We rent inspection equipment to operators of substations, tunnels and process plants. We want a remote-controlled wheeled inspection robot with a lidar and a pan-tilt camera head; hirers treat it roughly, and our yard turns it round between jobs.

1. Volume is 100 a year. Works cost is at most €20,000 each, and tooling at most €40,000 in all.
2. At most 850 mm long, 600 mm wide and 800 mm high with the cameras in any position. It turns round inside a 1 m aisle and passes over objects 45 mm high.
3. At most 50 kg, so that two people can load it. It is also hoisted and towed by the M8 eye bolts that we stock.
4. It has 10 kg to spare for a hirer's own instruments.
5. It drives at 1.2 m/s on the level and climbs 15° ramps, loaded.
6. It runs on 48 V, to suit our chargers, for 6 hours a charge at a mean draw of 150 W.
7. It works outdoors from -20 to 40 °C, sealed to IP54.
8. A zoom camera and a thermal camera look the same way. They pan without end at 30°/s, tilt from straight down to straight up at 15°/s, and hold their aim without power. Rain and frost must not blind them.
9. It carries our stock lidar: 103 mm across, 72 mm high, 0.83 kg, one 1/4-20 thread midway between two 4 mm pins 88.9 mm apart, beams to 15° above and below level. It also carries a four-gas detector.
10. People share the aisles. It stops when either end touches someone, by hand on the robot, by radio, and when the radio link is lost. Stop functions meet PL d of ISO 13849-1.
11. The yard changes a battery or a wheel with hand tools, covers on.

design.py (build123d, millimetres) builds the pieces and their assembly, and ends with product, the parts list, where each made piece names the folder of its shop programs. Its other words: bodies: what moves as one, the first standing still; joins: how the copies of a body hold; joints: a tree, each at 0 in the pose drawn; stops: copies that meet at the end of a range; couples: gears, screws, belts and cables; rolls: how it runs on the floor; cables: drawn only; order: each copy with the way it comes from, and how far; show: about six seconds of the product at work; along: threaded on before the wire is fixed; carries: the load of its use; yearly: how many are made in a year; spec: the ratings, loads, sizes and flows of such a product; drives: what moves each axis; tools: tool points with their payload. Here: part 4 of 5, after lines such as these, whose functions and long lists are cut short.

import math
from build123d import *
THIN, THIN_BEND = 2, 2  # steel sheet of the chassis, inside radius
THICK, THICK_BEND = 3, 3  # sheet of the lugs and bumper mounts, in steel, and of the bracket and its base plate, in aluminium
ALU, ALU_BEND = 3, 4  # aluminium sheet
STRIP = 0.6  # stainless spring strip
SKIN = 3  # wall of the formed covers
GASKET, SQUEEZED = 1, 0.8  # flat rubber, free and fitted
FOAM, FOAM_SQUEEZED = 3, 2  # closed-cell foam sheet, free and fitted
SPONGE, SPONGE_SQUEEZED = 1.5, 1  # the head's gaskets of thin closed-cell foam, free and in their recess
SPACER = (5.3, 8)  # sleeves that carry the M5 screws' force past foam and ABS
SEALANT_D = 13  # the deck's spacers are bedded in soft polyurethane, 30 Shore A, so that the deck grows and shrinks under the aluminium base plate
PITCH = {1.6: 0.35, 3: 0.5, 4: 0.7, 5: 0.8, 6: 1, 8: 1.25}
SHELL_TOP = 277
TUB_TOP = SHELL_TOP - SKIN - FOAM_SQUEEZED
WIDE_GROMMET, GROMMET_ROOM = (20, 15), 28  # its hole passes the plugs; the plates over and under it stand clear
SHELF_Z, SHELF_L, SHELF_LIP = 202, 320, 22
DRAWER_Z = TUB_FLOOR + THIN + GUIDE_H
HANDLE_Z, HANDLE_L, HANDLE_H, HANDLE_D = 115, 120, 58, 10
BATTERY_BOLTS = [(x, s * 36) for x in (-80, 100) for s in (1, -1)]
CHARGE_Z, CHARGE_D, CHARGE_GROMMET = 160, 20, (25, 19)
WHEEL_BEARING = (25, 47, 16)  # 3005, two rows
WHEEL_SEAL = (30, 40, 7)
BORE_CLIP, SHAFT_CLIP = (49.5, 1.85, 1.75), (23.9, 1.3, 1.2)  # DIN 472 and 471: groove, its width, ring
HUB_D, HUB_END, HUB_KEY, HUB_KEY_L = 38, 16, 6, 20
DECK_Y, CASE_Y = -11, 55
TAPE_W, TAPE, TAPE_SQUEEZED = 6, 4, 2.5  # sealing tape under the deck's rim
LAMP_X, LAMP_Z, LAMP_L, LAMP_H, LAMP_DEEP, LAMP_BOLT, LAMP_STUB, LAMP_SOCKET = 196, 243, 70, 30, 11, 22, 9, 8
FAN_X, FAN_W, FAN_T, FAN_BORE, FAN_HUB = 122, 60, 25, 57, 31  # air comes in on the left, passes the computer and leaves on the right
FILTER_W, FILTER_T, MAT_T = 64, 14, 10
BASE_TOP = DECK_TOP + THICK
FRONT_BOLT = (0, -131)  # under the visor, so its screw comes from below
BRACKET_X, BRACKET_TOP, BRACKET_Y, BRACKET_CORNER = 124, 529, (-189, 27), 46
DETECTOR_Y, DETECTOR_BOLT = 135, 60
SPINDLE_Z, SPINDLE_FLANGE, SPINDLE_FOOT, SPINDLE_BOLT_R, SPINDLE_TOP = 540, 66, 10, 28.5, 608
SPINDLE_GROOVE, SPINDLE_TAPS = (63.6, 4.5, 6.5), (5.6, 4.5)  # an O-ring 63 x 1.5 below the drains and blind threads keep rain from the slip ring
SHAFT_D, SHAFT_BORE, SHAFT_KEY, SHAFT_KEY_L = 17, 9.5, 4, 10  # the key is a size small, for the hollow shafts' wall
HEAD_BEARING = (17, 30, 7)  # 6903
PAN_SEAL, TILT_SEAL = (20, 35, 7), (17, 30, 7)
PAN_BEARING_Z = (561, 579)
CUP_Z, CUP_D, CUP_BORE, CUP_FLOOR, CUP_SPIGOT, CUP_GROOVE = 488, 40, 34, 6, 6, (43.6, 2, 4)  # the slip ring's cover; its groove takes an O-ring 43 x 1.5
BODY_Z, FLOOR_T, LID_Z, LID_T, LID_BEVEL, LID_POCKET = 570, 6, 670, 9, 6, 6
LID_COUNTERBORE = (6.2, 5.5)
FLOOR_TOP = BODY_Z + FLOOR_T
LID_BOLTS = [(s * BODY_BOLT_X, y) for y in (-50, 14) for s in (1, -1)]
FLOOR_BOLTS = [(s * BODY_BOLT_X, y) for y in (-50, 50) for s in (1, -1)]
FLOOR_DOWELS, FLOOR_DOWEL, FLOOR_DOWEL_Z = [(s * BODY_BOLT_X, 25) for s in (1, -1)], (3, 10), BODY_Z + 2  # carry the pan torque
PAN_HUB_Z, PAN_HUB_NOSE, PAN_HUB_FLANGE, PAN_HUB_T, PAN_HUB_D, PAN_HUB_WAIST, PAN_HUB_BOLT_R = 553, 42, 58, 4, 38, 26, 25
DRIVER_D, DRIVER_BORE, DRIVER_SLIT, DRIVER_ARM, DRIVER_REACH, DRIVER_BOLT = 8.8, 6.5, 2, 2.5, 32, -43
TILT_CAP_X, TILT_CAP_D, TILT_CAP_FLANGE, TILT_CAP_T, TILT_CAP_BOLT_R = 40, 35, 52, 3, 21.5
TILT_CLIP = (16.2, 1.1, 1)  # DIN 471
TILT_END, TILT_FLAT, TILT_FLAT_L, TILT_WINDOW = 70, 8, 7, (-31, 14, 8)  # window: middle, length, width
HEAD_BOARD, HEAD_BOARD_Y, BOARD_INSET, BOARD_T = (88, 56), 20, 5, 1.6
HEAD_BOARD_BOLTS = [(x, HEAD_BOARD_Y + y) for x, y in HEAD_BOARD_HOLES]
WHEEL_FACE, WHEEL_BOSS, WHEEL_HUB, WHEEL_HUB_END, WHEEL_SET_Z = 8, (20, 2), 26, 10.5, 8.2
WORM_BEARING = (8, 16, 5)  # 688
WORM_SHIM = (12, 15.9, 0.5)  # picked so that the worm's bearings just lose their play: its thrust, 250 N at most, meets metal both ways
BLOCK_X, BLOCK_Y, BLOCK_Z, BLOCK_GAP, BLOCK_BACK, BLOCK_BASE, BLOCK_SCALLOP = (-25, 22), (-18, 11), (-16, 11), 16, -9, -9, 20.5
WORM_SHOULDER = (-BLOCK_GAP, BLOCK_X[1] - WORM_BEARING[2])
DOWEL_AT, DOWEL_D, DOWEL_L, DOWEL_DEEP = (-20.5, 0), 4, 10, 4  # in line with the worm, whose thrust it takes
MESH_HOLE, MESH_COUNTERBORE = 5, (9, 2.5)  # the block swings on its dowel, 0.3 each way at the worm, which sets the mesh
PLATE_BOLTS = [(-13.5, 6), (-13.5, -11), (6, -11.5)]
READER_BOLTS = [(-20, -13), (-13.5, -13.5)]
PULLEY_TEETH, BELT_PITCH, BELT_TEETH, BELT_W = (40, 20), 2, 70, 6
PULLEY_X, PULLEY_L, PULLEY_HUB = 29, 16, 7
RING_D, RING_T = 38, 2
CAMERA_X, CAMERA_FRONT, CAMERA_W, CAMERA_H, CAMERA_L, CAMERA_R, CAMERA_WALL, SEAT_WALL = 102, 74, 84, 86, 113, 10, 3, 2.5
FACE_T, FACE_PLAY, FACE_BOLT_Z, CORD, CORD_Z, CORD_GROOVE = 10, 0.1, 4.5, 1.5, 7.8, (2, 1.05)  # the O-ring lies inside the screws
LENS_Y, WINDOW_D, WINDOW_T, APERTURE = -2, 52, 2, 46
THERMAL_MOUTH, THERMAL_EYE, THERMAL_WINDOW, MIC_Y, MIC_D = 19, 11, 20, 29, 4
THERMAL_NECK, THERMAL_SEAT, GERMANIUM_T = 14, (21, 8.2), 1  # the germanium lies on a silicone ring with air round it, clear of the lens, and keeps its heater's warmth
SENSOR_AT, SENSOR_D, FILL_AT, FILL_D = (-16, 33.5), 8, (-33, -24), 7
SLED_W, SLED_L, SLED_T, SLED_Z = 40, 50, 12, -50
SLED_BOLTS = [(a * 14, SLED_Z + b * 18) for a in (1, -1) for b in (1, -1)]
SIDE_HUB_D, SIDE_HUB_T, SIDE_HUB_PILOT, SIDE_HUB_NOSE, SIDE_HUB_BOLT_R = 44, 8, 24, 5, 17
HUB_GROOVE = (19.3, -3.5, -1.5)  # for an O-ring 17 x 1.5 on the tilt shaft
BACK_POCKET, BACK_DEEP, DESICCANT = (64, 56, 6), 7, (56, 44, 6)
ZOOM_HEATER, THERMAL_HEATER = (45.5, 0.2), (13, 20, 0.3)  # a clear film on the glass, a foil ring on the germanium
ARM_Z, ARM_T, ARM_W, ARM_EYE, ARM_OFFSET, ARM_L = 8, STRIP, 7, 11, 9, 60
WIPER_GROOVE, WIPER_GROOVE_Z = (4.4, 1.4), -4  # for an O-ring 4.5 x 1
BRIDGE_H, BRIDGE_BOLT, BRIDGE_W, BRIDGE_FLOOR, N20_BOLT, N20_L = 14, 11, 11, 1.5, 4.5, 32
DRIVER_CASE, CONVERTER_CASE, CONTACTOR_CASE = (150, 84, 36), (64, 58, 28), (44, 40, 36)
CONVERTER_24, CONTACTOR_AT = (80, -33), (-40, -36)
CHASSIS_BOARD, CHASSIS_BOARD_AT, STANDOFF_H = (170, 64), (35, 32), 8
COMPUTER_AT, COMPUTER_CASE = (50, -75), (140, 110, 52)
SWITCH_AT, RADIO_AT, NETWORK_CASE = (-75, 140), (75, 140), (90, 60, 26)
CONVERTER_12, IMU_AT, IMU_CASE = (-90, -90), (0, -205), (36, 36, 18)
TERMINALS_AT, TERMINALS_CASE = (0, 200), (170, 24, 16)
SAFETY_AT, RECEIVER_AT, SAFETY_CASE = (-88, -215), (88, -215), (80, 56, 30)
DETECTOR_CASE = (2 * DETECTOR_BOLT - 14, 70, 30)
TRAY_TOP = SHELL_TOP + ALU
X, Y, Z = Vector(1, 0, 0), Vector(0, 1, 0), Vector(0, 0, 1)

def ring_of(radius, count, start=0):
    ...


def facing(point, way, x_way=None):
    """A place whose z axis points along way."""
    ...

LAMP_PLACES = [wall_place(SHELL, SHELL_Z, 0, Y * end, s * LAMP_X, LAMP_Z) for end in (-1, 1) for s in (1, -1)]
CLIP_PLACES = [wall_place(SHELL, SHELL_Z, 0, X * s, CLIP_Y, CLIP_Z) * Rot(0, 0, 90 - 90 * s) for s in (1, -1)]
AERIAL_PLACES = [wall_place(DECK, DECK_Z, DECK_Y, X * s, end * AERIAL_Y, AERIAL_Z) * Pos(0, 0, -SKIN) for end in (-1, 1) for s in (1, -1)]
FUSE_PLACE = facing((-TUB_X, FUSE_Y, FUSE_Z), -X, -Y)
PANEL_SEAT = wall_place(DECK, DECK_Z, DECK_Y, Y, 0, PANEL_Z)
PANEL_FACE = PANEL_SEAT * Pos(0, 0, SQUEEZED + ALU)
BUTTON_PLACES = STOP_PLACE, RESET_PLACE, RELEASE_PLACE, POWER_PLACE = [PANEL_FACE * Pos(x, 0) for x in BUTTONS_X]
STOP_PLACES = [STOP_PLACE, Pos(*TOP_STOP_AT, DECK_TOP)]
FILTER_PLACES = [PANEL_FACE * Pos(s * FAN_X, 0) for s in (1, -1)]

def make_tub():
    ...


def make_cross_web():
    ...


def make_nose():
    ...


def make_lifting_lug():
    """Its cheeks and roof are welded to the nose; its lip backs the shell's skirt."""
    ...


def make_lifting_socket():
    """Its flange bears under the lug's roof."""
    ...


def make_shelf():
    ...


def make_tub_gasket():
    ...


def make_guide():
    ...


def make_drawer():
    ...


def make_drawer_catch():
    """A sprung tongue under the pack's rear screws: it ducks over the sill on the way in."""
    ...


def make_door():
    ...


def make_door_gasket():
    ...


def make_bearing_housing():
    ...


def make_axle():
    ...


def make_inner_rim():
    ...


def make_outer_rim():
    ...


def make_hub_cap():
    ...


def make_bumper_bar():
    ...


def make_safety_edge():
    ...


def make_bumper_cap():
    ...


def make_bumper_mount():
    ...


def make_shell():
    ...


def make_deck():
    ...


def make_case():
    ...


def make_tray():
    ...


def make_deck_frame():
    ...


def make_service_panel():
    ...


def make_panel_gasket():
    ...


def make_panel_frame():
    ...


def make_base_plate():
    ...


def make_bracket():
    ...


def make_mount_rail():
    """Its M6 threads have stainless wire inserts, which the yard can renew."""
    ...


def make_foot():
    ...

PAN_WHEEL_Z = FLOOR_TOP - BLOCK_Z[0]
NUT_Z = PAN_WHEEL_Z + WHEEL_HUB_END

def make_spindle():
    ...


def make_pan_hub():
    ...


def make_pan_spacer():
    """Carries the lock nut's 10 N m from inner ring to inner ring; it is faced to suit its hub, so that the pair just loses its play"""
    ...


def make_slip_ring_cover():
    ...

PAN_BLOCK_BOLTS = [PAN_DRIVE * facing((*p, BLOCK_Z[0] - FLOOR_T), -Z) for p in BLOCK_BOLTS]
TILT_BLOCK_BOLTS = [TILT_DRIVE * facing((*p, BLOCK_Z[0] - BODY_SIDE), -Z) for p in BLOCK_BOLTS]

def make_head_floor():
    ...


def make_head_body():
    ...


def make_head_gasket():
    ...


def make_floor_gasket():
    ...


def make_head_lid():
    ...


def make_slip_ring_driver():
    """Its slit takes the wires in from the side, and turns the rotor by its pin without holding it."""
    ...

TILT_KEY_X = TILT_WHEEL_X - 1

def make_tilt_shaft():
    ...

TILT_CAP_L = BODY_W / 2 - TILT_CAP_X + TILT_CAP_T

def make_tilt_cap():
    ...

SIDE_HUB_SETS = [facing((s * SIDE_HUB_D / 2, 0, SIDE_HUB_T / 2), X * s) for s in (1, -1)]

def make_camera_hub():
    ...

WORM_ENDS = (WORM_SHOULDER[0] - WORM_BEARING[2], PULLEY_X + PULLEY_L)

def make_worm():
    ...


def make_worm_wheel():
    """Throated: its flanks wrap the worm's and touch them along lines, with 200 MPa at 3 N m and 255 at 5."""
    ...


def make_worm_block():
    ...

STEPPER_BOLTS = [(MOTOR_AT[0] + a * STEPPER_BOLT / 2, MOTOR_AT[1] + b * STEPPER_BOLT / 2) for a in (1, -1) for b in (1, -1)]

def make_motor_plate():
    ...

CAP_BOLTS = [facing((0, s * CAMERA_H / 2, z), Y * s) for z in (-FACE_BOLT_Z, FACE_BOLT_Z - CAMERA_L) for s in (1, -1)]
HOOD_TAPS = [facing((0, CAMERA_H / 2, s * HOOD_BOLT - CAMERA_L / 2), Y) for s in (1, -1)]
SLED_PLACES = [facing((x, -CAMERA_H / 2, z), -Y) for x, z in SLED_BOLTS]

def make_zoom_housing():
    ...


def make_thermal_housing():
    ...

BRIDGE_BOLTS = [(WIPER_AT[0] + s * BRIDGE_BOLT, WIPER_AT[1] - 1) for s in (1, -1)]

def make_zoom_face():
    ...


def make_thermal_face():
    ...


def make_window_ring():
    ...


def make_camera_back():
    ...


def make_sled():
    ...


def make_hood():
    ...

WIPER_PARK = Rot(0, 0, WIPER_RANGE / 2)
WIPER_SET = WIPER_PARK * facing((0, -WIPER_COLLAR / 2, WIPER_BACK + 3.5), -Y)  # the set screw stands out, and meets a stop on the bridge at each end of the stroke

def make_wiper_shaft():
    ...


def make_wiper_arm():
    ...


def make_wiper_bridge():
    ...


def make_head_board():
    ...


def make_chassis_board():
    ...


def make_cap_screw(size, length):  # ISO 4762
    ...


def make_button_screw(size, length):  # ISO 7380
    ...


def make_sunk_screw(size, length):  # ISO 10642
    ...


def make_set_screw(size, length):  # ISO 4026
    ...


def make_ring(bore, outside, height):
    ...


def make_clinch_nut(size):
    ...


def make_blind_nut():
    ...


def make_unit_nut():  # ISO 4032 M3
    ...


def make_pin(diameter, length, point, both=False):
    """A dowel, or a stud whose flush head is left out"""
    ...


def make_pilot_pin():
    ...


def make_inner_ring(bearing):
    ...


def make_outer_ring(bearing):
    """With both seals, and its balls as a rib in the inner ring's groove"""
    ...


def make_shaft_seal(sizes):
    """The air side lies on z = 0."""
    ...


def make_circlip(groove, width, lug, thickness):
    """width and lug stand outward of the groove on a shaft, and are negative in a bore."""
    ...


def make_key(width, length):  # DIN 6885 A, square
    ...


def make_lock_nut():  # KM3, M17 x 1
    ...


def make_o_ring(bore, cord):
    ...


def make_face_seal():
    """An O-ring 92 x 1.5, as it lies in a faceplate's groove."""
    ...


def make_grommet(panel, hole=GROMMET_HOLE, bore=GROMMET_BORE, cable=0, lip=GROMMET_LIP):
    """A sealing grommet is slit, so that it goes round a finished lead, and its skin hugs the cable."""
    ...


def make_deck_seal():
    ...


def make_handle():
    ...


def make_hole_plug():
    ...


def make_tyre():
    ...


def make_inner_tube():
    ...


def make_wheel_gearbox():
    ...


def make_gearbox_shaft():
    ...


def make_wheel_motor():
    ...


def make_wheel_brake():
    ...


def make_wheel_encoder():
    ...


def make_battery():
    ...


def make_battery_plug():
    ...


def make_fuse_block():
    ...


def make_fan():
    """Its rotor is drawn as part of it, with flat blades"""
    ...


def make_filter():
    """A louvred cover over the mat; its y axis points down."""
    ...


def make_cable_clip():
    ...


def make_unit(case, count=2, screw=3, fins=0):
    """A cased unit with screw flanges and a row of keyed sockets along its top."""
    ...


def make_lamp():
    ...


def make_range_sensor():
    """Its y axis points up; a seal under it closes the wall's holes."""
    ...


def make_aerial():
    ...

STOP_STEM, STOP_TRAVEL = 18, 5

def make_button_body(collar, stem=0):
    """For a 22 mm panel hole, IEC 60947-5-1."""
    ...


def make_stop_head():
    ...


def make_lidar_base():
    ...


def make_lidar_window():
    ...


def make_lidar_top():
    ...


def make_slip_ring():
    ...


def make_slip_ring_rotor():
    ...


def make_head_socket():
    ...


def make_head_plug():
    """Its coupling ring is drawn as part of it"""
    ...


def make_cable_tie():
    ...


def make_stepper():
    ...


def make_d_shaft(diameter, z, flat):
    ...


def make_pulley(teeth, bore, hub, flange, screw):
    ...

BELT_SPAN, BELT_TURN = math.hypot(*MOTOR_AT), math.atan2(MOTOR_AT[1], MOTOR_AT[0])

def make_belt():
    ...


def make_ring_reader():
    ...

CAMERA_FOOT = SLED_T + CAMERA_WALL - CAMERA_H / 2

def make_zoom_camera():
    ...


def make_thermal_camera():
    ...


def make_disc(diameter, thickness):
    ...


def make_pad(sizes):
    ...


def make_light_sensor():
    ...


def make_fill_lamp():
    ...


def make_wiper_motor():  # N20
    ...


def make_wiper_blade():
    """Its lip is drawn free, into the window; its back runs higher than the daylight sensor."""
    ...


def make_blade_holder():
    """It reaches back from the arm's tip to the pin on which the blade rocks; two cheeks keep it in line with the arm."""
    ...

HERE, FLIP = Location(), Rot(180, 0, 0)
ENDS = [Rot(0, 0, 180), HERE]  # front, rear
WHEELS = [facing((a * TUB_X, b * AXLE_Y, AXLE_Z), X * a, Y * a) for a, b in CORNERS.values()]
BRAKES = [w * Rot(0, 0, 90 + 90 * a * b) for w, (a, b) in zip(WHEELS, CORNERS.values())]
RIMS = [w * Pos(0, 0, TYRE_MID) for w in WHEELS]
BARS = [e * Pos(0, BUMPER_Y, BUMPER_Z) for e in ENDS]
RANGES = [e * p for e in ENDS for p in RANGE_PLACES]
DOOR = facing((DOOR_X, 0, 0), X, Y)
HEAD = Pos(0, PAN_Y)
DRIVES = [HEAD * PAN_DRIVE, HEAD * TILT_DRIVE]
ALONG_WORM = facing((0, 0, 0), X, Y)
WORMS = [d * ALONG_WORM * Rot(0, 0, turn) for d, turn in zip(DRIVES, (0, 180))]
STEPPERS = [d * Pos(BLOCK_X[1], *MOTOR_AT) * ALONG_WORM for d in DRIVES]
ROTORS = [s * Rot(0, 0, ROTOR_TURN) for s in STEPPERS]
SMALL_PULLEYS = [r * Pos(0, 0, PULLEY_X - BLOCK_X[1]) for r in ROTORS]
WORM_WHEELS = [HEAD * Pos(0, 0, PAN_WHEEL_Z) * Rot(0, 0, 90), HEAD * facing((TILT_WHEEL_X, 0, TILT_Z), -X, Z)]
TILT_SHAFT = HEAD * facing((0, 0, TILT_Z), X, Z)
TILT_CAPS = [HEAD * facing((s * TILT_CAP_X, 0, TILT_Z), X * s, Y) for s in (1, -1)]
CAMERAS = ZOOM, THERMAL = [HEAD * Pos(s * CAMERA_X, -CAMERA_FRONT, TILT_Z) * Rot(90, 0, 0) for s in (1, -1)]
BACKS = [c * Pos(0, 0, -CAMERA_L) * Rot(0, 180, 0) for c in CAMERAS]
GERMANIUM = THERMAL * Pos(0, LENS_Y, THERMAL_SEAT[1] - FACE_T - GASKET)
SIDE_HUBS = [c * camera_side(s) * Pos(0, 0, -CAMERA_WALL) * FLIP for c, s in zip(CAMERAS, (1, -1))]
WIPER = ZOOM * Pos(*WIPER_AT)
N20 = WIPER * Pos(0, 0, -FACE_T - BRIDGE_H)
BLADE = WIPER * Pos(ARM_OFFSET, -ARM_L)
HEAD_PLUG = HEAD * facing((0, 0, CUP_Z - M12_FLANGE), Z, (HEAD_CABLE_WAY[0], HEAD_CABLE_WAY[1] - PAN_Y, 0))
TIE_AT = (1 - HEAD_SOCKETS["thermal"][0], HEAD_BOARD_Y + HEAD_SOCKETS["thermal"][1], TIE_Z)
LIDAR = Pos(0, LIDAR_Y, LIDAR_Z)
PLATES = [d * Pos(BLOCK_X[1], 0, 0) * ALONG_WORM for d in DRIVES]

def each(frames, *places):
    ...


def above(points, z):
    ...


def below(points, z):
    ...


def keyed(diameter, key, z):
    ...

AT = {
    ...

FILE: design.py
    "Wheel key": [HEAD * Rot(0, 0, 90) * keyed(SHAFT_D, SHAFT_KEY, PAN_WHEEL_Z + 1), TILT_SHAFT * keyed(SHAFT_D, SHAFT_KEY, TILT_KEY_X)],
    "Magnet ring": each(WORM_WHEELS, Pos(0, 0, WHEEL_FACE / 2)),
    "Wheel set screw": each(WORM_WHEELS, facing((-SHAFT_D / 2 - 4, 0, WHEEL_SET_Z), -X)),
    "Worm bearing": each(DRIVES, *[ALONG_WORM * Pos(0, 0, z) for z in (WORM_ENDS[0], WORM_SHOULDER[1])]),
    "Worm shim": each(DRIVES, ALONG_WORM * Pos(0, 0, WORM_ENDS[0] - WORM_SHIM[2])),
    "Block dowel": each(DRIVES, facing((*DOWEL_AT, BLOCK_Z[0] + DOWEL_DEEP), -Z)),
    "Plate screw": each(PLATES, *above(PLATE_BOLTS, ALU)),
    "Stepper screw": each(PLATES, *above(STEPPER_BOLTS, ALU)),
    "Worm pulley": each(WORMS, Pos(0, 0, PULLEY_X)),
    "Worm pulley screw": each(WORMS, *[facing(way * (WORM_BEARING[0] / 2 + 5 - flat) + Z * (PULLEY_X + PULLEY_HUB / 2), way) for way, flat in ((X, 0.5), (Y, 0))]),
    "Motor pulley screw": each(SMALL_PULLEYS, *[facing(way * (7.5 - flat) + Z * PULLEY_HUB / 2, way) for way, flat in ((X, 0.5), (Y, 0))]),
    "Belt": each(DRIVES, ALONG_WORM * Pos(0, 0, PULLEY_X + (PULLEY_L + PULLEY_HUB) / 2) * Rot(0, 0, math.degrees(BELT_TURN))),
    "Reader screw": each(DRIVES, *above(READER_BOLTS, BLOCK_Z[1] + BOARD_T)),
    "Pan block screw": [HEAD * p * Pos(0, 0, -MESH_COUNTERBORE[1]) for p in PAN_BLOCK_BOLTS],
    "Tilt block screw": [HEAD * p * Pos(0, 0, -MESH_COUNTERBORE[1]) for p in TILT_BLOCK_BOLTS],
    "Floor screw": each([HEAD], *below(FLOOR_BOLTS, BODY_Z)),

    "Floor dowel": each([HEAD], *below(FLOOR_DOWELS, FLOOR_DOWEL_Z + FLOOR_DOWEL[1])),
    "Tilt circlip": each(TILT_CAPS, Pos(0, 0, -TILT_CLIP[2])),
    "Tilt seal": each(TILT_CAPS, Pos(0, 0, TILT_CAP_L) * FLIP),
    "Tilt cap screw": each(TILT_CAPS, *above(ring_of(TILT_CAP_BOLT_R, 4, 45), TILT_CAP_L)),
    "Head board screw": each([HEAD], *below(HEAD_BOARD_BOLTS, LID_Z - BOARD_T)),
    "Lid screw": each([HEAD], *above(LID_BOLTS, LID_Z + LID_T - LID_COUNTERBORE[1])),
    "Hub seal": each(SIDE_HUBS, Pos(0, 0, sum(HUB_GROOVE[1:]) / 2)),
    "Camera hub screw": each(SIDE_HUBS, *below(ring_of(SIDE_HUB_BOLT_R, 4, 45), -CAMERA_WALL)),
    "Hub set screw": each(SIDE_HUBS, *[p * Pos(0, 0, TILT_FLAT + 12 - SIDE_HUB_D / 2) for p in SIDE_HUB_SETS]),
    "Sled": each(CAMERAS, facing((0, CAMERA_FOOT - SLED_T, SLED_Z), Y, X)),
    "Sled screw": each(CAMERAS, *SLED_PLACES),
    "Face seal": each(CAMERAS + BACKS, Pos(0, 0, -CORD_Z)),
    "Desiccant": each(BACKS, Pos(0, 0, BACK_DEEP - FACE_T)),
    "Face screw": each(CAMERAS, *CAP_BOLTS),
    "Hood": [c * Pos(0, 0, -CAMERA_L / 2) * Rot(0, turn, 0) for c, turn in zip(CAMERAS, (0, 180))],
    "Hood screw": each(CAMERAS, *[p * Pos(0, 0, 3) for p in HOOD_TAPS]),
    "Bridge screw": each([ZOOM], *below(BRIDGE_BOLTS, -FACE_T - BRIDGE_H)),
    "Wiper motor screw": each([N20], *above([(s * N20_BOLT, 0) for s in (1, -1)], BRIDGE_FLOOR)),
    "Driver screw": [HEAD * Pos(0, DRIVER_BOLT, FLOOR_TOP + 3)],
    "Wiper set screw": [WIPER * WIPER_SET * Pos(0, 0, 2.5)],
    "Arm screw": [WIPER * Pos(0, 0, ARM_Z + ARM_T + 0.5)],
    "Blade screw": [BLADE * Pos(0, 0, ARM_Z + ARM_T)],
    "Lidar screw": [LIDAR * Pos(0, 0, -THICK) * FLIP],
}
# Every screw and nut goes in with medium-strength thread locker. The screws through outside walls, and the flanges of the wheel housings,
# the pan hub, the tilt caps and the camera hubs, are bedded in sealant; the worms run in grease. None of these is drawn
SCREWS = {
    "Guide screw": ("ISO7380", 4, 12), "Plug screw": ("ISO7380", 4, 10), "Battery screw": ("ISO7380", 4, 8), "Door screw": ("ISO7380", 5, 10), "Handle screw": ("ISO7380", 5, 10),
    "Gearbox screw": ("ISO4762", 5, 16), "Housing screw": ("ISO4762", 5, 12), "Rim screw": ("ISO4762", 5, 12), "Hub screw": ("ISO4762", 8, 20), "Bar screw": ("ISO7380", 5, 10),
    "Mount screw": ("ISO7380", 6, 10), "Shelf screw": ("ISO7380", 4, 8), "Chassis board screw": ("ISO7380", 3, 6), "Lamp screw": ("ISO7380", 4, 8), "Range screw": ("ISO7380", 4, 8), "Skirt screw": ("ISO7380", 3, 8),
    "Fuse screw": ("ISO7380", 4, 8), "Clip screw": ("ISO7380", 3, 8), "Tray screw": ("ISO7380", 5, 16), "Frame screw": ("ISO7380", 5, 16), "Base screw": ("ISO7380", 5, 12),
    "Panel screw": ("ISO7380", 3, 12), "Fan screw": ("ISO4762", 4, 35), "Filter screw": ("ISO7380", 4, 10), "Case screw": ("ISO7380", 3, 6), "Foot screw": ("ISO7380", 6, 14), "Spindle screw": ("ISO4762", 4, 10),
    "Slip ring screw": ("ISO7380", 3, 6), "Cover screw": ("ISO4762", 3, 10), "Pan hub screw": ("ISO4762", 3, 8), "Wheel set screw": ("ISO4026", 3, 4), "Plate screw": ("ISO7380", 3, 8),
    "Stepper screw": ("ISO7380", 3, 6), "Worm pulley screw": ("ISO4026", 4, 5), "Motor pulley screw": ("ISO4026", 3, 5), "Reader screw": ("ISO7380", 3, 6),
    "Pan block screw": ("ISO7380", 4, 10), "Tilt block screw": ("ISO7380", 4, 12), "Floor screw": ("ISO7380", 3, 12), "Tilt cap screw": ("ISO10642", 3, 8),
    "Head board screw": ("ISO7380", 3, 6), "Lid screw": ("ISO4762", 3, 10), "Camera hub screw": ("ISO10642", 3, 8), "Hub set screw": ("ISO4026", 4, 12),
    "Sled screw": ("ISO10642", 3, 20), "Face screw": ("ISO10642", 3, 8), "Hood screw": ("ISO7380", 3, 6), "Bridge screw": ("ISO4762", 3, 20),
    "Wiper motor screw": ("ISO4762", 1.6, 3), "Driver screw": ("ISO7380", 3, 8), "Wiper set screw": ("ISO4026", 3, 6), "Arm screw": ("ISO7380", 3, 6), "Blade screw": ("ISO7380", 3, 4),
}
SCREW_KINDS = {"ISO4762": make_cap_screw, "ISO7380": make_button_screw, "ISO10642": make_sunk_screw, "ISO4026": make_set_screw}


def placed(places, piece):
    return [place * piece for place in places]


def screws(name):
    kind, size, length = SCREWS[name]
    return placed(AT[name], SCREW_KINDS[kind](size, length))


GASKET_SINK, FOAM_SINK = (GASKET - SQUEEZED) / 2, (FOAM - FOAM_SQUEEZED) / 2  # seals are drawn free, half their squeeze into each side

if __name__ == "__main__":
    lamp, network_unit, safety_unit, button = make_lamp(), make_unit(NETWORK_CASE), make_unit(SAFETY_CASE), make_button_body(4)
    assembly = Compound(children=[
        HERE * make_tub(),  # Tub-1
        *placed(ENDS, make_nose()),  # Nose
        *placed(ENDS, make_lifting_lug()),  # Lifting lug
        *placed(AT["Lifting socket"], make_lifting_socket()),  # Lifting socket
        *placed(RANGES, make_range_sensor()),  # Range sensor
        *screws("Range screw"),  # Range screw
        *placed(AT["Cross web"], make_cross_web()),  # Cross web
        HERE * make_shelf(),  # Shelf-1
        *placed(AT["Shelf nut"], make_clinch_nut(4)),  # Shelf nut
        *placed(AT["Tub nut"], make_clinch_nut(5)),  # Tub nut
        *placed(AT["Housing nut"], make_clinch_nut(5)),  # Housing nut
        *placed(AT["Nose nut"], make_clinch_nut(6)),  # Nose nut
        *placed(AT["Fuse nut"], make_clinch_nut(4)),  # Fuse nut
        *placed(AT["Pilot pin"], make_pilot_pin()),  # Pilot pin
        *placed(AT["Tub grommet"], make_grommet(THIN, cable=4)),  # Tub grommet
        *placed(AT["Shelf grommet"], make_grommet(THIN, *WIDE_GROMMET)),  # Shelf grommet
        Pos(0, 0, TUB_TOP - FOAM_SINK) * make_tub_gasket(),  # Tub gasket-1
        *placed(AT["Shell spacer"], make_ring(*SPACER, SKIN + FOAM_SQUEEZED)),  # Shell spacer
        *placed(AT["Drawer guide"], make_guide()),  # Drawer guide
        *screws("Guide screw"),  # Guide screw
        HERE * make_battery_plug(),  # Battery plug-1
        *screws("Plug screw"),  # Plug screw
        HERE * make_drawer(),  # Drawer-1
        DOOR * make_door(),  # Door-1
        DOOR * Pos(0, 0, FOAM_SINK - FOAM) * make_door_gasket(),  # Door gasket-1
        *placed(AT["Door spacer"], make_ring(*SPACER, FOAM_SQUEEZED)),  # Door spacer
        *placed(AT["Door grommet"], make_grommet(THIN, *CHARGE_GROMMET)),  # Door grommet
        DOOR * Pos(0, HANDLE_Z, THIN) * make_handle(),  # Door handle-1
        *screws("Handle screw"),  # Handle screw
        HERE * make_battery(),  # Battery-1
        Pos(BATTERY_BOLTS[0][0], 0, DRAWER_Z - STRIP) * make_drawer_catch(),  # Drawer catch-1
        *screws("Battery screw"),  # Battery screw
        *screws("Door screw"),  # Door screw
        *placed(WHEELS, make_wheel_gearbox()),  # Wheel gearbox
        *placed(WHEELS, make_gearbox_shaft()),  # Gearbox shaft
        *placed(WHEELS, make_wheel_motor()),  # Wheel motor
        *placed(BRAKES, make_wheel_brake()),  # Wheel brake
        *placed(WHEELS, make_wheel_encoder()),  # Wheel encoder
        *placed(WHEELS, make_bearing_housing()),  # Bearing housing
        *placed(WHEELS, make_axle()),  # Axle
        *placed(AT["Wheel bearing"], make_inner_ring(WHEEL_BEARING)),  # Wheel bearing inner
        *placed(AT["Wheel bearing"], make_outer_ring(WHEEL_BEARING)),  # Wheel bearing outer
        *placed(AT["Axle circlip"], make_circlip(SHAFT_CLIP[0], 3, 4.4, SHAFT_CLIP[2])),  # Axle circlip
        *placed(AT["Housing circlip"], make_circlip(BORE_CLIP[0], -4.4, -6.4, BORE_CLIP[2])),  # Housing circlip
        *placed(AT["Axle seal"], make_shaft_seal(WHEEL_SEAL)),  # Axle seal
        *screws("Gearbox screw"),  # Gearbox screw
        *screws("Housing screw"),  # Housing screw
        *placed(AT["Hub key"], make_key(HUB_KEY, HUB_KEY_L)),  # Hub key
        *placed(RIMS, make_inner_rim()),  # Inner rim
        *placed(RIMS, make_outer_rim()),  # Outer rim
        *placed(RIMS, make_tyre()),  # Tyre
        *placed(RIMS, make_inner_tube()),  # Inner tube
        *screws("Rim screw"),  # Rim screw
        *placed(AT["Hub cap"], make_hub_cap()),  # Hub cap
        *screws("Hub screw"),  # Hub screw
        *placed(ENDS, make_bumper_mount()),  # Bumper mount
        *placed(BARS, make_bumper_bar()),  # Bumper bar
        *placed(BARS, make_safety_edge()),  # Safety edge
        *placed(AT["Bumper cap"], make_bumper_cap()),  # Bumper cap
        *screws("Bar screw"),  # Bar screw
        *screws("Mount screw"),  # Mount screw
        *placed(AT["Motor driver"], make_unit(DRIVER_CASE, 4, screw=4, fins=4)),  # Motor driver
        Pos(*CONVERTER_24, SHELF_Z) * make_unit(CONVERTER_CASE, screw=4, fins=2),  # Head converter-1
        Pos(*CONTACTOR_AT, SHELF_Z) * make_unit(CONTACTOR_CASE, screw=4),  # Contactor-1
        FUSE_PLACE * make_fuse_block(),  # Fuse block-1
        *screws("Fuse screw"),  # Fuse screw
        *screws("Shelf screw"),  # Shelf screw
        *placed(AT["Board standoff"], make_ring(3, 4.2, STANDOFF_H)),  # Board standoff
        Pos(*CHASSIS_BOARD_AT, SHELF_Z - THIN + STANDOFF_H) * make_chassis_board(),  # Chassis board-1
        *screws("Chassis board screw"),  # Chassis board screw
        HERE * make_shell(),  # Shell-1
        *placed(AT["Hole plug"], make_hole_plug()),  # Hole plug
        *screws("Skirt screw"),  # Skirt screw
        *placed(LAMP_PLACES[:2], lamp),  # Head lamp
        *placed(LAMP_PLACES[2:], lamp),  # Tail lamp
        *screws("Lamp screw"),  # Lamp screw
        *placed(CLIP_PLACES, make_cable_clip()),  # Cable clip
        *screws("Clip screw"),  # Clip screw
        Pos(0, 0, SHELL_TOP) * make_tray(),  # Tray-1
        Pos(*COMPUTER_AT, TRAY_TOP) * make_unit(COMPUTER_CASE, 4, fins=6),  # Computer-1
        Pos(*SWITCH_AT, TRAY_TOP) * network_unit,  # Network hub-1
        Pos(*RADIO_AT, TRAY_TOP) * network_unit,  # Radio-1
        Pos(*CONVERTER_12, TRAY_TOP) * make_unit(CONVERTER_CASE, fins=2),  # Deck converter-1
        Pos(*IMU_AT, TRAY_TOP) * make_unit(IMU_CASE),  # Inertial unit-1
        Pos(*TERMINALS_AT, TRAY_TOP) * make_unit(TERMINALS_CASE),  # Terminal strip-1
        Pos(*SAFETY_AT, TRAY_TOP) * safety_unit,  # Safety controller-1
        Pos(*RECEIVER_AT, TRAY_TOP) * safety_unit,  # Stop receiver-1
        *placed(AT["Unit stud"], make_pin(3, 10, 0.35)),  # Unit stud
        *placed(AT["Unit nut"], make_unit_nut()),  # Unit nut
        *placed(AT["Tray nut"], make_clinch_nut(5)),  # Tray nut
        *screws("Tray screw"),  # Tray screw
        HERE * make_deck_frame(),  # Deck frame-1
        *placed(AT["Frame nut"], make_clinch_nut(5)),  # Frame nut
        *screws("Frame screw"),  # Frame screw
        Pos(0, DECK_Y, SHELL_TOP - (TAPE - TAPE_SQUEEZED) / 2) * make_deck_seal(),  # Deck seal-1
        HERE * make_deck(),  # Deck-1
        *placed(AT["Deck spacer"], make_ring(*SPACER, SKIN)),  # Deck spacer
        *placed(AT["Deck spacer"], make_ring(SPACER[1], SEALANT_D, SKIN)),  # Spacer sealant
        *placed(AERIAL_PLACES, make_aerial()),  # Aerial
        PANEL_SEAT * Pos(0, 0, -SKIN - ALU) * make_panel_frame(),  # Panel frame-1
        *placed(AT["Panel nut"], make_clinch_nut(3)),  # Panel nut
        PANEL_SEAT * Pos(0, 0, -GASKET_SINK) * make_panel_gasket(),  # Panel gasket-1
        PANEL_FACE * make_service_panel(),  # Service panel-1
        *screws("Panel screw"),  # Panel screw
        FILTER_PLACES[0] * Pos(0, 0, -ALU) * make_fan(),  # Fan-1
        *placed(FILTER_PLACES, make_filter()),  # Air filter
        *placed(each(FILTER_PLACES, FLIP), make_disc(FAN_BORE, MAT_T)),  # Filter mat
        *screws("Fan screw"),  # Fan screw
        *screws("Filter screw"),  # Filter screw
        *placed(STOP_PLACES, make_button_body(11, STOP_STEM)),  # Stop button
        *placed(STOP_PLACES, make_stop_head()),  # Stop button head
        RESET_PLACE * button,  # Reset button-1
        RELEASE_PLACE * button,  # Brake release button-1
        POWER_PLACE * button,  # Main switch-1
        *placed(AT["Button nut"], make_ring(22, 29, 6)),  # Button nut
        HERE * make_base_plate(),  # Base plate-1
        HERE * make_bracket(),  # Bracket-1
        *placed(AT["Mount rail"], make_mount_rail()),  # Mount rail
        *placed(AT["Bracket nut"], make_clinch_nut(6)),  # Bracket nut
        Pos(*FRONT_BOLT, BASE_TOP) * make_blind_nut(),  # Base nut-1
        *screws("Base screw"),  # Base screw
        *placed(AT["Deck grommet"], make_grommet(SKIN, *WIDE_GROMMET, cable=6, lip=4)),  # Deck grommet
        Pos(0, DETECTOR_Y, BASE_TOP) * make_unit(DETECTOR_CASE),  # Gas detector-1
        *placed(AT["Detector stud"], make_pin(3, 10, 0.35)),  # Detector stud
        *placed(AT["Detector nut"], make_unit_nut()),  # Detector nut
        HERE * make_case(),  # Red case-1
        *screws("Case screw"),  # Case screw
        LIDAR * make_lidar_base(),  # Lidar base-1
        LIDAR * make_lidar_window(),  # Lidar window-1
        LIDAR * make_lidar_top(),  # Lidar top-1
        *placed(AT["Lidar screw"], make_cap_screw(6.35, 9.5)),  # Lidar screw
        HEAD * make_foot(),  # Head foot-1
        *screws("Foot screw"),  # Foot screw
        HEAD * Rot(0, 0, 90) * make_spindle(),  # Pan spindle-1
        HEAD * Pos(0, 0, SPINDLE_Z + sum(SPINDLE_GROOVE[1:]) / 2) * make_o_ring(SPINDLE_GROOVE[0], CORD),  # Spindle seal-1
        *screws("Spindle screw"),  # Spindle screw
        HEAD * Pos(0, 0, SPINDLE_Z) * Rot(0, 0, 90) * make_slip_ring(),  # Slip ring-1
        HEAD * Pos(0, 0, SPINDLE_Z) * make_slip_ring_rotor(),  # Slip ring rotor-1
        *screws("Slip ring screw"),  # Slip ring screw
        HEAD * make_slip_ring_cover(),  # Slip ring cover-1
        HEAD * Pos(0, 0, BRACKET_TOP + sum(CUP_GROOVE[1:]) / 2) * make_o_ring(CUP_GROOVE[0], CORD),  # Cover seal-1
        *screws("Cover screw"),  # Cover screw
        HEAD * Pos(0, 0, CUP_Z) * make_head_socket(),  # Head socket-1
        HEAD_PLUG * make_head_plug(),  # Head plug-1
        HEAD * make_slip_ring_driver(),  # Slip ring driver-1
        *screws("Driver screw"),  # Driver screw
        HEAD * make_pan_hub(),  # Pan hub-1
        HEAD * Pos(0, 0, PAN_HUB_Z) * make_shaft_seal(PAN_SEAL),  # Pan seal-1
        *placed(AT["Head bearing"], make_inner_ring(HEAD_BEARING)),  # Head bearing inner
        *placed(AT["Head bearing"], make_outer_ring(HEAD_BEARING)),  # Head bearing outer
        HEAD * Pos(0, 0, PAN_BEARING_Z[0] + HEAD_BEARING[2]) * make_pan_spacer(),  # Pan spacer-1
        *screws("Pan hub screw"),  # Pan hub screw
        HEAD * make_head_floor(),  # Head floor-1
        HEAD * Pos(0, 0, NUT_Z) * make_lock_nut(),  # Lock nut-1
        *placed(AT["Wheel key"], make_key(SHAFT_KEY, SHAFT_KEY_L)),  # Wheel key
        *placed(WORM_WHEELS, make_worm_wheel()),  # Worm wheel
        *screws("Wheel set screw"),  # Wheel set screw
        *placed(AT["Magnet ring"], make_ring(WHEEL_HUB + 0.1, RING_D, RING_T)),  # Magnet ring
        *placed(DRIVES, make_worm_block()),  # Worm block
        *placed(WORMS, make_worm()),  # Worm
        *placed(AT["Worm bearing"], make_inner_ring(WORM_BEARING)),  # Worm bearing inner
        *placed(AT["Worm bearing"], make_outer_ring(WORM_BEARING)),  # Worm bearing outer
        *placed(AT["Worm shim"], make_ring(*WORM_SHIM)),  # Worm shim
        *placed(PLATES, make_motor_plate()),  # Motor plate
        *screws("Plate screw"),  # Plate screw
        *placed(STEPPERS, make_stepper()),  # Stepper
        *placed(ROTORS, make_d_shaft(5, (-19.9, 24), 20)),  # Stepper shaft
        *screws("Stepper screw"),  # Stepper screw
        *placed(AT["Worm pulley"], make_pulley(PULLEY_TEETH[0], WORM_BEARING[0], 18, 28, 4)),  # Worm pulley
        *placed(SMALL_PULLEYS, make_pulley(PULLEY_TEETH[1], 5, 16, 16, 3)),  # Motor pulley
        *screws("Worm pulley screw"),  # Worm pulley screw
        *screws("Motor pulley screw"),  # Motor pulley screw
        *placed(AT["Belt"], make_belt()),  # Belt
        *placed(DRIVES, make_ring_reader()),  # Ring reader
        *screws("Reader screw"),  # Reader screw
        *screws("Pan block screw"),  # Pan block screw
        *screws("Tilt block screw"),  # Tilt block screw
        *placed(AT["Block dowel"], make_pin(DOWEL_D, DOWEL_L, 0.4, True)),  # Block dowel
        HEAD * Pos(0, 0, FLOOR_TOP + SPONGE_SQUEEZED - SPONGE) * make_floor_gasket(),  # Floor gasket-1
        *placed(AT["Floor dowel"], make_pin(*FLOOR_DOWEL, 0.3, True)),  # Floor dowel
        HEAD * make_head_body(),  # Head body-1
        *screws("Floor screw"),  # Floor screw
        TILT_SHAFT * make_tilt_shaft(),  # Tilt shaft-1
        *placed(AT["Tilt circlip"], make_circlip(TILT_CLIP[0], 2.3, 3.8, TILT_CLIP[2])),  # Tilt circlip
        *placed(TILT_CAPS, make_tilt_cap()),  # Tilt cap
        *placed(AT["Tilt seal"], make_shaft_seal(TILT_SEAL)),  # Tilt seal
        *screws("Tilt cap screw"),  # Tilt cap screw
        HEAD * Pos(0, 0, LID_Z - SPONGE_SQUEEZED) * make_head_gasket(),  # Lid gasket-1
        HEAD * make_head_lid(),  # Head lid-1
        HEAD * Pos(0, HEAD_BOARD_Y, LID_Z) * Rot(0, 180, 0) * make_head_board(),  # Head board-1
        *screws("Head board screw"),  # Head board screw
        HEAD * Pos(*TIE_AT) * make_cable_tie(),  # Cable tie-1
        *screws("Lid screw"),  # Lid screw
        ZOOM * make_zoom_housing(),  # Zoom housing-1
        THERMAL * make_thermal_housing(),  # Thermal housing-1
        *placed(SIDE_HUBS, make_camera_hub()),  # Camera hub
        *placed(AT["Hub seal"], make_o_ring(SHAFT_D, CORD)),  # Hub seal
        *screws("Camera hub screw"),  # Camera hub screw
        *screws("Hub set screw"),  # Hub set screw
        *placed(AT["Sled"], make_sled()),  # Sled
        ZOOM * make_zoom_camera(),  # Zoom camera-1
        THERMAL * make_thermal_camera(),  # Thermal camera-1
        *screws("Sled screw"),  # Sled screw
        ZOOM * make_zoom_face(),  # Zoom faceplate-1
        THERMAL * make_thermal_face(),  # Thermal faceplate-1
        *placed(BACKS, make_camera_back()),  # Camera back
        *placed(AT["Face seal"], make_face_seal()),  # Face seal
        *screws("Face screw"),  # Face screw
        ZOOM * Pos(0, LENS_Y) * make_disc(WINDOW_D, WINDOW_T),  # Zoom window-1
        GERMANIUM * Pos(0, 0, GASKET) * make_window_ring(),  # Window ring-1
        GERMANIUM * make_disc(THERMAL_WINDOW, GERMANIUM_T),  # Thermal window-1
        THERMAL * Pos(0, MIC_Y, -1) * make_disc(MIC_D - 0.05, FACE_T),  # Microphone-1
        ZOOM * Pos(*SENSOR_AT) * make_light_sensor(),  # Light sensor-1
        ZOOM * Pos(*FILL_AT) * make_fill_lamp(),  # Fill lamp-1
        ZOOM * Pos(0, LENS_Y, -WINDOW_T) * make_disc(*ZOOM_HEATER),  # Window heater-1
        GERMANIUM * Pos(0, 0, -GERMANIUM_T - THERMAL_HEATER[2]) * make_ring(*THERMAL_HEATER),  # Thermal heater-1
        *placed(AT["Desiccant"], make_pad(DESICCANT)),  # Desiccant
        *placed(AT["Hood"], make_hood()),  # Hood
        *screws("Hood screw"),  # Hood screw
        WIPER * make_wiper_bridge(),  # Wiper bridge-1
        *screws("Bridge screw"),  # Bridge screw
        N20 * make_wiper_motor(),  # Wiper motor-1
        N20 * WIPER_PARK * Rot(0, 0, -90) * make_d_shaft(3, (-7.1, 10), 9),  # Wiper motor shaft-1
        *screws("Wiper motor screw"),  # Wiper motor screw
        WIPER * make_wiper_shaft(),  # Wiper shaft-1
        *screws("Wiper set screw"),  # Wiper set screw
        WIPER * Pos(0, 0, WIPER_GROOVE_Z - WIPER_GROOVE[1] / 2) * make_o_ring(4.5, 1),  # Wiper seal-1
        WIPER * Pos(0, 0, ARM_Z) * make_wiper_arm(),  # Wiper arm-1
        WIPER * Pos(0, 0, ARM_Z + ARM_T) * make_ring(3.2, 7, 0.5),  # Arm washer-1
        *screws("Arm screw"),  # Arm screw
        BLADE * make_blade_holder(),  # Blade holder-1
        BLADE * make_wiper_blade(),  # Wiper blade-1
        *screws("Blade screw"),  # Blade screw
    ])


# ======== The product
WHITE, BLACK, ALLOY, MILD = "#eef1f2 paint", "#25272b paint", "aluminium 6061-T6", "mild steel S235"


def made(folder, material, finish, **more):
    return {"folder": folder, "material": material, "finish": finish, **more}


def bought(name, material, finish, grams, **more):
    return {"bought": name, "material": material, "finish": finish, "grams": grams, **more}


def threads(size, starts, way, length, male=False, pitch=None):
    return [{"male": male, "d": size, "pitch": pitch or PITCH[size], "from": list(p), "to": list(Vector(*p) + way * length)} for p in starts]


def c(name, *numbers):
    return [f"{name}-{n}" for n in numbers or (1,)]


def share(name, k=0, of=1):
    """The copies of name that belong to the k-th of so many like assemblies."""
    count = len(AT[name]) // of
    return c(name, *range(k * count + 1, (k + 1) * count + 1))


def rings(name, n):
    return c(f"{name} inner", n) + c(f"{name} outer", n)


def way(place):
    return Plane(place).z_dir


def put(copies, side=None, travel=30, **more):
    return {"put": copies, **({"from": list(side), "travel": travel} if side is not None else {}), **more}


def fit(name, k=0, of=1, only=None, travel=None):
    """Steps that bring screws, nuts or grommets in along their own axes."""
    steps = {}
    for copy in only or share(name, k, of):
        side = tuple(round(v, 5) + 0.0 for v in way(AT[name][int(copy.rpartition("-")[2]) - 1]))
        steps.setdefault(side, []).append(copy)
    return [put(copies, side, travel or (SCREWS[name][2] + 4 if name in SCREWS else 10)) for side, copies in steps.items()]


def group(name, *steps):
    return {"group": name, "steps": list(steps)}


GEARMOTOR_PARTS = ("Wheel gearbox", "Gearbox shaft", "Wheel motor", "Wheel brake", "Wheel encoder")


def wheel_steps(k):
    n, out = k + 1, way(WHEELS[k])
    return [
        group(f"axle {n}", put(c("Axle", n)), put(rings("Wheel bearing", n), -out, 25), put(c("Axle circlip", n), -out, 10)),
        group(f"wheel drive {n}", put(c("Bearing housing", n)), put([f"@axle {n}"], -out, 100), put(c("Housing circlip", n), -out, 50), put(c("Axle seal", n), out, 40), *fit("Hub key", k, 4),
              put([f"{part}-{n}" for part in GEARMOTOR_PARTS], -out, 70), *fit("Gearbox screw", k, 4)),
        put([f"@wheel drive {n}"], out, 170), *fit("Housing screw", k, 4),
        group(f"wheel {n}", put(c("Inner rim", n)), put(c("Tyre", n) + c("Inner tube", n), out, 70), put(c("Outer rim", n), out, 45), *fit("Rim screw", k, 4)),
        put([f"@wheel {n}"], out, 70), put(c("Hub cap", n), out, 20), *fit("Hub screw", k, 4)]


def nose_steps(k):
    n, out = k + 1, Y * (2 * k - 1)
    return [group(f"lug {n}", put(c("Lifting lug", n)), put(c("Lifting socket", n), -Z, 50)),
            group(f"nose {n}", put(c("Nose", n)), *fit("Nose nut", k, 2), put([f"@lug {n}"], out, 60)), put([f"@nose {n}"], out, 90)]


def bumper_steps(k):
    n, out = k + 1, Y * (2 * k - 1)
    return [group(f"bumper {n}", put(c("Bumper bar", n)), put(c("Safety edge", n), out, 40), *fit("Bumper cap", k, 2, travel=20), put(c("Bumper mount", n), -out, 50), *fit("Bar screw", k, 2)),
            put([f"@bumper {n}"], out, 60), *fit("Mount screw", k, 2)]


def drive_group(k):
    n, along, top = k + 1, Plane(DRIVES[k]).x_dir, way(DRIVES[k])
    return [group(f"worm {n}", put(c("Worm", n)), put(rings("Worm bearing", 2 * n - 1), -along, 10), put(rings("Worm bearing", 2 * n), along, 35)),
            group(f"drive {n}", put(c("Worm block", n)), put(c("Worm shim", n), along, 50), put([f"@worm {n}"], along, 50),
                  put(c("Motor plate", n), along, 30), *fit("Plate screw", k, 2), put(c("Ring reader", n), top, 5), *fit("Reader screw", k, 2),
                  put(c("Stepper", n) + c("Stepper shaft", n), -along, 30), *fit("Stepper screw", k, 2), put(c("Worm pulley", n) + c("Motor pulley", n), along, 20),
                  *fit("Worm pulley screw", k, 2), *fit("Motor pulley screw", k, 2), put(c("Belt", n), in_place="wound")),
            group(f"worm wheel {n}", put(c("Worm wheel", n)), put(c("Magnet ring", n), top, 10))]

def camera_steps(k):
    n, out, kind = k + 1, X * (1 - 2 * k), ("Zoom", "Thermal")[k]
    return [group(f"hub {n}", put(c("Camera hub", n)), put(c("Hub seal", n), -out, 6)),
            group(f"housing {n}", put(c(f"{kind} housing")), put([f"@hub {n}"], path=[list(out * 8), [0, 70, 0]]), *fit("Camera hub screw", k, 2)),
            put([f"@housing {n}"], out, 20), *fit("Hub set screw", k, 2), put(c("Sled", n), Y, 100), put(c(f"{kind} camera"), Y, 120), *fit("Sled screw", k, 2),
            put([f"@face {n}"], -Y, 60), group(f"back {n}", put(c("Camera back", n)), put(c("Face seal", n + 2), -Y, 6), put(c("Desiccant", n), -Y, 15)), put([f"@back {n}"], Y, 15), *fit("Face screw", k, 2),
            put(c("Hood", n), Z, 35), *fit("Hood screw", k, 2)]


REAR = way(PANEL_SEAT)
ORDER = [
    group("shelf", put(c("Shelf")), *fit("Shelf nut"), *fit("Board standoff", travel=10)),
    put(c("Tub")), *fit("Tub nut"), *fit("Housing nut"), *fit("Fuse nut"), *fit("Tray nut"), put(c("Pilot pin", 1, 2), -Z, 20), put(share("Cross web"), Z, 220), put(["@shelf"], Z, 80),
    *nose_steps(0), *nose_steps(1), put(c("Range sensor", 1, 2), -Y, 60), put(c("Range sensor", 3, 4), Y, 60),
    *[put(share("Range screw", k, 2), path=[[0, y, 0], [0, 0, 80]]) for k, y in enumerate((70, -70))], *fit("Tub grommet"), *fit("Shelf grommet"),
    *[put(c("Drawer guide", n), path=[[0, -20 * s, 14], [300, 0, 0]]) for n, s in ((1, 1), (2, -1))], *fit("Guide screw"), put(c("Battery plug"), X, 280), *fit("Plug screw"),
    put(c("Fuse block"), -X, 60), *fit("Fuse screw"),
    *[step for k in range(4) for step in wheel_steps(k)],
    put(c("Motor driver", 1, 2) + c("Head converter") + c("Contactor"), Z, 80), *fit("Shelf screw"), put(c("Chassis board"), Z, 70), *fit("Chassis board screw"),
    group("drawer", put(c("Drawer")), put(c("Door"), X, 20), put(c("Door gasket"), -X, 260), *fit("Door spacer"), *fit("Door grommet"), put(c("Door handle"), X, 10), *fit("Handle screw"),
          put(c("Battery"), -X, 260), put(c("Drawer catch"), -Z, 15), *fit("Battery screw")),
    put(["@drawer"], X, 370), *fit("Door screw"), *bumper_steps(0), *bumper_steps(1),
    put(c("Tub gasket"), Z, 10), *fit("Shell spacer"),
    group("shell", put(c("Shell")), put(c("Head lamp", 1, 2), way(LAMP_PLACES[0]), 15), put(c("Tail lamp", 1, 2), way(LAMP_PLACES[2]), 15), *fit("Lamp screw"), put(c("Deck seal"), Z, 10),
          put(c("Cable clip", 1, 2), -Z, 40), *fit("Clip screw")),
    put(["@shell"], Z, 90), *fit("Skirt screw"), *fit("Hole plug"),
    group("tray", put(c("Tray")), put(share("Unit stud") + c("Pilot pin", 3, 4), -Z, 20),
          put(c("Computer") + c("Network hub") + c("Radio") + c("Deck converter") + c("Inertial unit") + c("Terminal strip") + c("Safety controller") + c("Stop receiver"), Z, 20), *fit("Unit nut")),
    put(["@tray"], Z, 20), *fit("Tray screw"),
    group("frame", put(c("Deck frame")), *fit("Frame nut")),
    group("panel frame", put(c("Panel frame")), *fit("Panel nut")),
    group("deck", put(c("Deck")), *fit("Deck spacer"), put(c("Spacer sealant", 1, 2, 3, 4, 5), in_place="poured"), *fit("Deck grommet"), put(["@panel frame"], path=[list(-REAR * 10), [0, 0, -100]]),
          *[put(c("Aerial", n), path=[list(-way(place) * 10), [0, 0, -100]]) for n, place in enumerate(AERIAL_PLACES, 1)],
          put(c("Stop button", 2) + c("Stop button head", 2), Z, 50), *fit("Button nut", 4, 5, travel=120)),
    group("panel", put(c("Service panel")), put(c("Panel gasket"), -REAR, 10), put(c("Stop button") + c("Stop button head"), REAR, 50),
          put(c("Reset button") + c("Brake release button") + c("Main switch"), REAR, 50), *fit("Button nut", only=c("Button nut", 1, 2, 3, 4), travel=50),
          *[put(c("Air filter", n) + c("Filter mat", n), REAR, 10) for n in (1, 2)], *fit("Filter screw"), put(c("Fan"), -REAR, 10), *fit("Fan screw")),
    *[step for k in range(2) for step in drive_group(k)],
    *[group(f"tilt cap {n}", put(c("Tilt cap", n)), put(rings("Head bearing", n + 2), X * -s, 10), put(c("Tilt seal", n), X * s, 10)) for n, s in ((1, 1), (2, -1))],
    group("tilt shaft", put(c("Tilt shaft")), *fit("Wheel key", 1, 2), put(c("Tilt circlip", 1), X, 40)),
    group("head body", put(c("Head body")), put(["@drive 2"], Z, 70), *fit("Tilt block screw"), *fit("Block dowel", 1, 2), put(["@worm wheel 2"], path=[[0, 28, 0], [0, 0, 70]]), put(["@tilt shaft"], X, 135),
          put(c("Tilt circlip", 2), -X, 40), put(["@tilt cap 1"], X, 40), put(["@tilt cap 2"], -X, 40), *fit("Tilt cap screw"), *fit("Wheel set screw", 1, 2),
          put(c("Floor gasket"), -Z, 10), *fit("Floor dowel")),
    group("lid", put(c("Head lid")), put(c("Head board"), -Z, 10), *fit("Head board screw")),
    group("wiper drive", put(c("Wiper bridge")), put(c("Wiper motor") + c("Wiper motor shaft"), Y, 15), *fit("Wiper motor screw"), put(c("Wiper shaft"), -Y, 15), *fit("Wiper set screw"),
          put(c("Wiper seal"), -Y, 15)),
    group("wiper arm", put(c("Wiper arm")), put(c("Blade holder") + c("Wiper blade"), Y, 10), *fit("Blade screw")),
    group("face 1", put(c("Zoom faceplate")), put(c("Zoom window") + c("Light sensor") + c("Fill lamp"), -Y, 20), put(c("Window heater"), Y, 15), put(c("Face seal", 1), Y, 12), put(["@wiper drive"], Y, 20), *fit("Bridge screw"),
          put(["@wiper arm"], -Y, 10), put(c("Arm washer"), -Y, 5), *fit("Arm screw")),
    group("face 2", put(c("Thermal faceplate")), put(c("Window ring") + c("Microphone"), Y, 15), put(c("Thermal window"), Y, 15), put(c("Thermal heater"), Y, 15), put(c("Face seal", 2), Y, 12)),
    group("head", put(c("Pan hub")), put(rings("Head bearing", 1), -Z, 20), put(c("Pan spacer"), Z, 20), put(rings("Head bearing", 2), Z, 10), put(c("Pan seal"), -Z, 10), put(c("Head floor"), Z, 20), *fit("Pan hub screw"),
          put(c("Pan spindle"), -Z, 60), put(c("Spindle seal"), -Z, 10), *fit("Wheel key", 0, 2), put(["@worm wheel 1"], Z, 25), put(c("Lock nut"), Z, 10), *fit("Wheel set screw", 0, 2),
          put(c("Slip ring") + c("Slip ring rotor"), -Z, 15), *fit("Slip ring screw"), put(c("Slip ring driver"), Z, 75), *fit("Driver screw"), put(["@drive 1"], Y, 50), *fit("Pan block screw"),
          *fit("Block dowel", 0, 2), put(["@head body"], Z, 85), *fit("Floor screw"), put(c("Lid gasket"), Z, 10), put(c("Cable tie"), in_place="tied"), put(["@lid"], Z, 15), *fit("Lid screw"), *camera_steps(0), *camera_steps(1)),
    group("slip ring cover", put(c("Slip ring cover")), put(c("Cover seal"), Z, 6), put(c("Head socket"), -Z, 12)),
    group("bracket", put(c("Base plate")), put(c("Base nut"), Z, 10), put(share("Detector stud"), -Z, 15), put(c("Bracket"), Z, 130), put(share("Mount rail"), Z, 20), *fit("Bracket nut"), put(c("Head foot"), Z, 10), *fit("Foot screw"), put(["@head"], Z, 65),
          *fit("Spindle screw", travel=165), put(["@slip ring cover"], -Z, 165), *fit("Cover screw", travel=165),
          put(c("Lidar base") + c("Lidar window") + c("Lidar top"), path=[[0, 0, 3], [0, -120, 0]]), *fit("Lidar screw"), put(c("Gas detector"), Z, 30), *fit("Detector nut"),
          put(c("Red case"), path=[[0, 0, 38], [0, 330, 0]]), *fit("Case screw"), put(c("Head plug"), path=[[0, 0, -9], [0, 330, 0]])),
    group("top", put(["@frame"]), put(["@deck"], Z, 125), put(["@bracket"], Z, 20),
          *[put(c("Base screw", *numbers), path=[[0, 0, 17], [x, 0, 0]]) for numbers, x in (((1, 3), 200), ((2, 4), -200))], *fit("Base screw", 4, 5)),
    put(["@top"], Z, 70), *[put(c("Frame screw", n), path=[[0, 0, -65], [0, 80, 0], [x, 0, 0]]) for n, x in ((1, 150), (2, -150))], *fit("Frame screw", 1, 2),
    put(["@panel"], REAR, 130), *fit("Panel screw"),  # before it closes, the leads of lidar, head, detector and panel are plugged into the terminal strip just behind it
]

WHEEL_UNIT = "brushless motor 60 mm, 48 V 200 W, 4000 rpm, 0.48 N m, with planetary gear 32:1, 24 V 6 W spring brake with latching hand release, and encoder; 170 long, shaft 14 x 30"
TYRE_UNIT = "pneumatic tyre 2.50-4 with inner tube, 220 x 65, 75 kg"
STEPPER_UNIT = "hybrid stepper motor with rear socket, NEMA 17 flange, 34 long, 24 V 1 A, 0.26 N m"
LIDAR_UNIT = "16-line lidar 103 x 72, 12 V 8 W, Ethernet"
STOP_UNIT = "latching mushroom stop button for a 22 mm hole, with panel seal and plug-in contact block, 24 V 3 A, 2 NC"
SLIP_UNIT = "capsule slip ring 22 mm with drive pin, 18 ways of 2 A, for two 100 Mbit Ethernet lines"
WIPER_UNIT = "micro metal gear motor N20 with encoder, 12 V, 30 rpm, 0.06 N m, stall 0.22 N m"
BLADE_UNIT = "camera wiper blade 53 mm, rocking at its middle in a holder"
FILTER_UNIT = "louvred air filter for a 60 mm fan, IP54, with seal, washable mat and M4 brass inserts"
BUTTON_THREAD = threads(22, [(0, 0, -14)], Z, 13.5, True, 1.5)
CAMERA_THREADS = threads(3, [(x, CAMERA_FOOT, z) for x, z in SLED_BOLTS], Y, 7)
LAMP_THREADS = threads(4, [(s * LAMP_BOLT, 0, 0) for s in (1, -1)], Z, 7)
PIECES = {
    "Tub": made("tub", "structural steel S355", WHITE), "Nose": made("nose", MILD, WHITE), "Shelf": made("shelf", MILD, WHITE), "Drawer": made("drawer", MILD, WHITE), "Door": made("door", MILD, WHITE),
    "Tub gasket": made("tub_gasket", "foam", "black rubber"), "Door gasket": made("door_gasket", "foam", "black rubber"),  # closed-cell EPDM, self-adhesive
    "Floor gasket": made("floor_gasket", "foam", "black rubber"), "Lid gasket": made("lid_gasket", "foam", "black rubber"),
    "Drawer guide": made("drawer_guide", "acetal (POM)", "white plastic"),
    "Bearing housing": made("bearing_housing", ALLOY, "aluminium"), "Axle": made("axle", "steel C45", "nickel"),
    "Inner rim": made("inner_rim", ALLOY, "aluminium"), "Outer rim": made("outer_rim", ALLOY, "aluminium"), "Hub cap": made("hub_cap", ALLOY, "#b3202a paint"),
    "Bumper mount": made("bumper_mount", MILD, WHITE), "Bumper bar": made("bumper_bar", ALLOY, "#1b1b1d paint"), "Bumper cap": made("bumper_cap", "rubber EPDM", "#1b1b1d rubber"),
    "Shell": made("shell", "ABS", WHITE), "Deck": made("deck", "ABS", "#2c2f35 paint"), "Red case": made("red_case", "ABS", "#b3202a paint"),
    "Tray": made("tray", "aluminium 5052-H32", "aluminium"), "Deck frame": made("deck_frame", "aluminium 5052-H32", "aluminium"),
    "Base plate": made("base_plate", "aluminium 5052-H32", BLACK), "Bracket": made("bracket", "aluminium 5052-H32", BLACK), "Mount rail": made("mount_rail", ALLOY, BLACK),
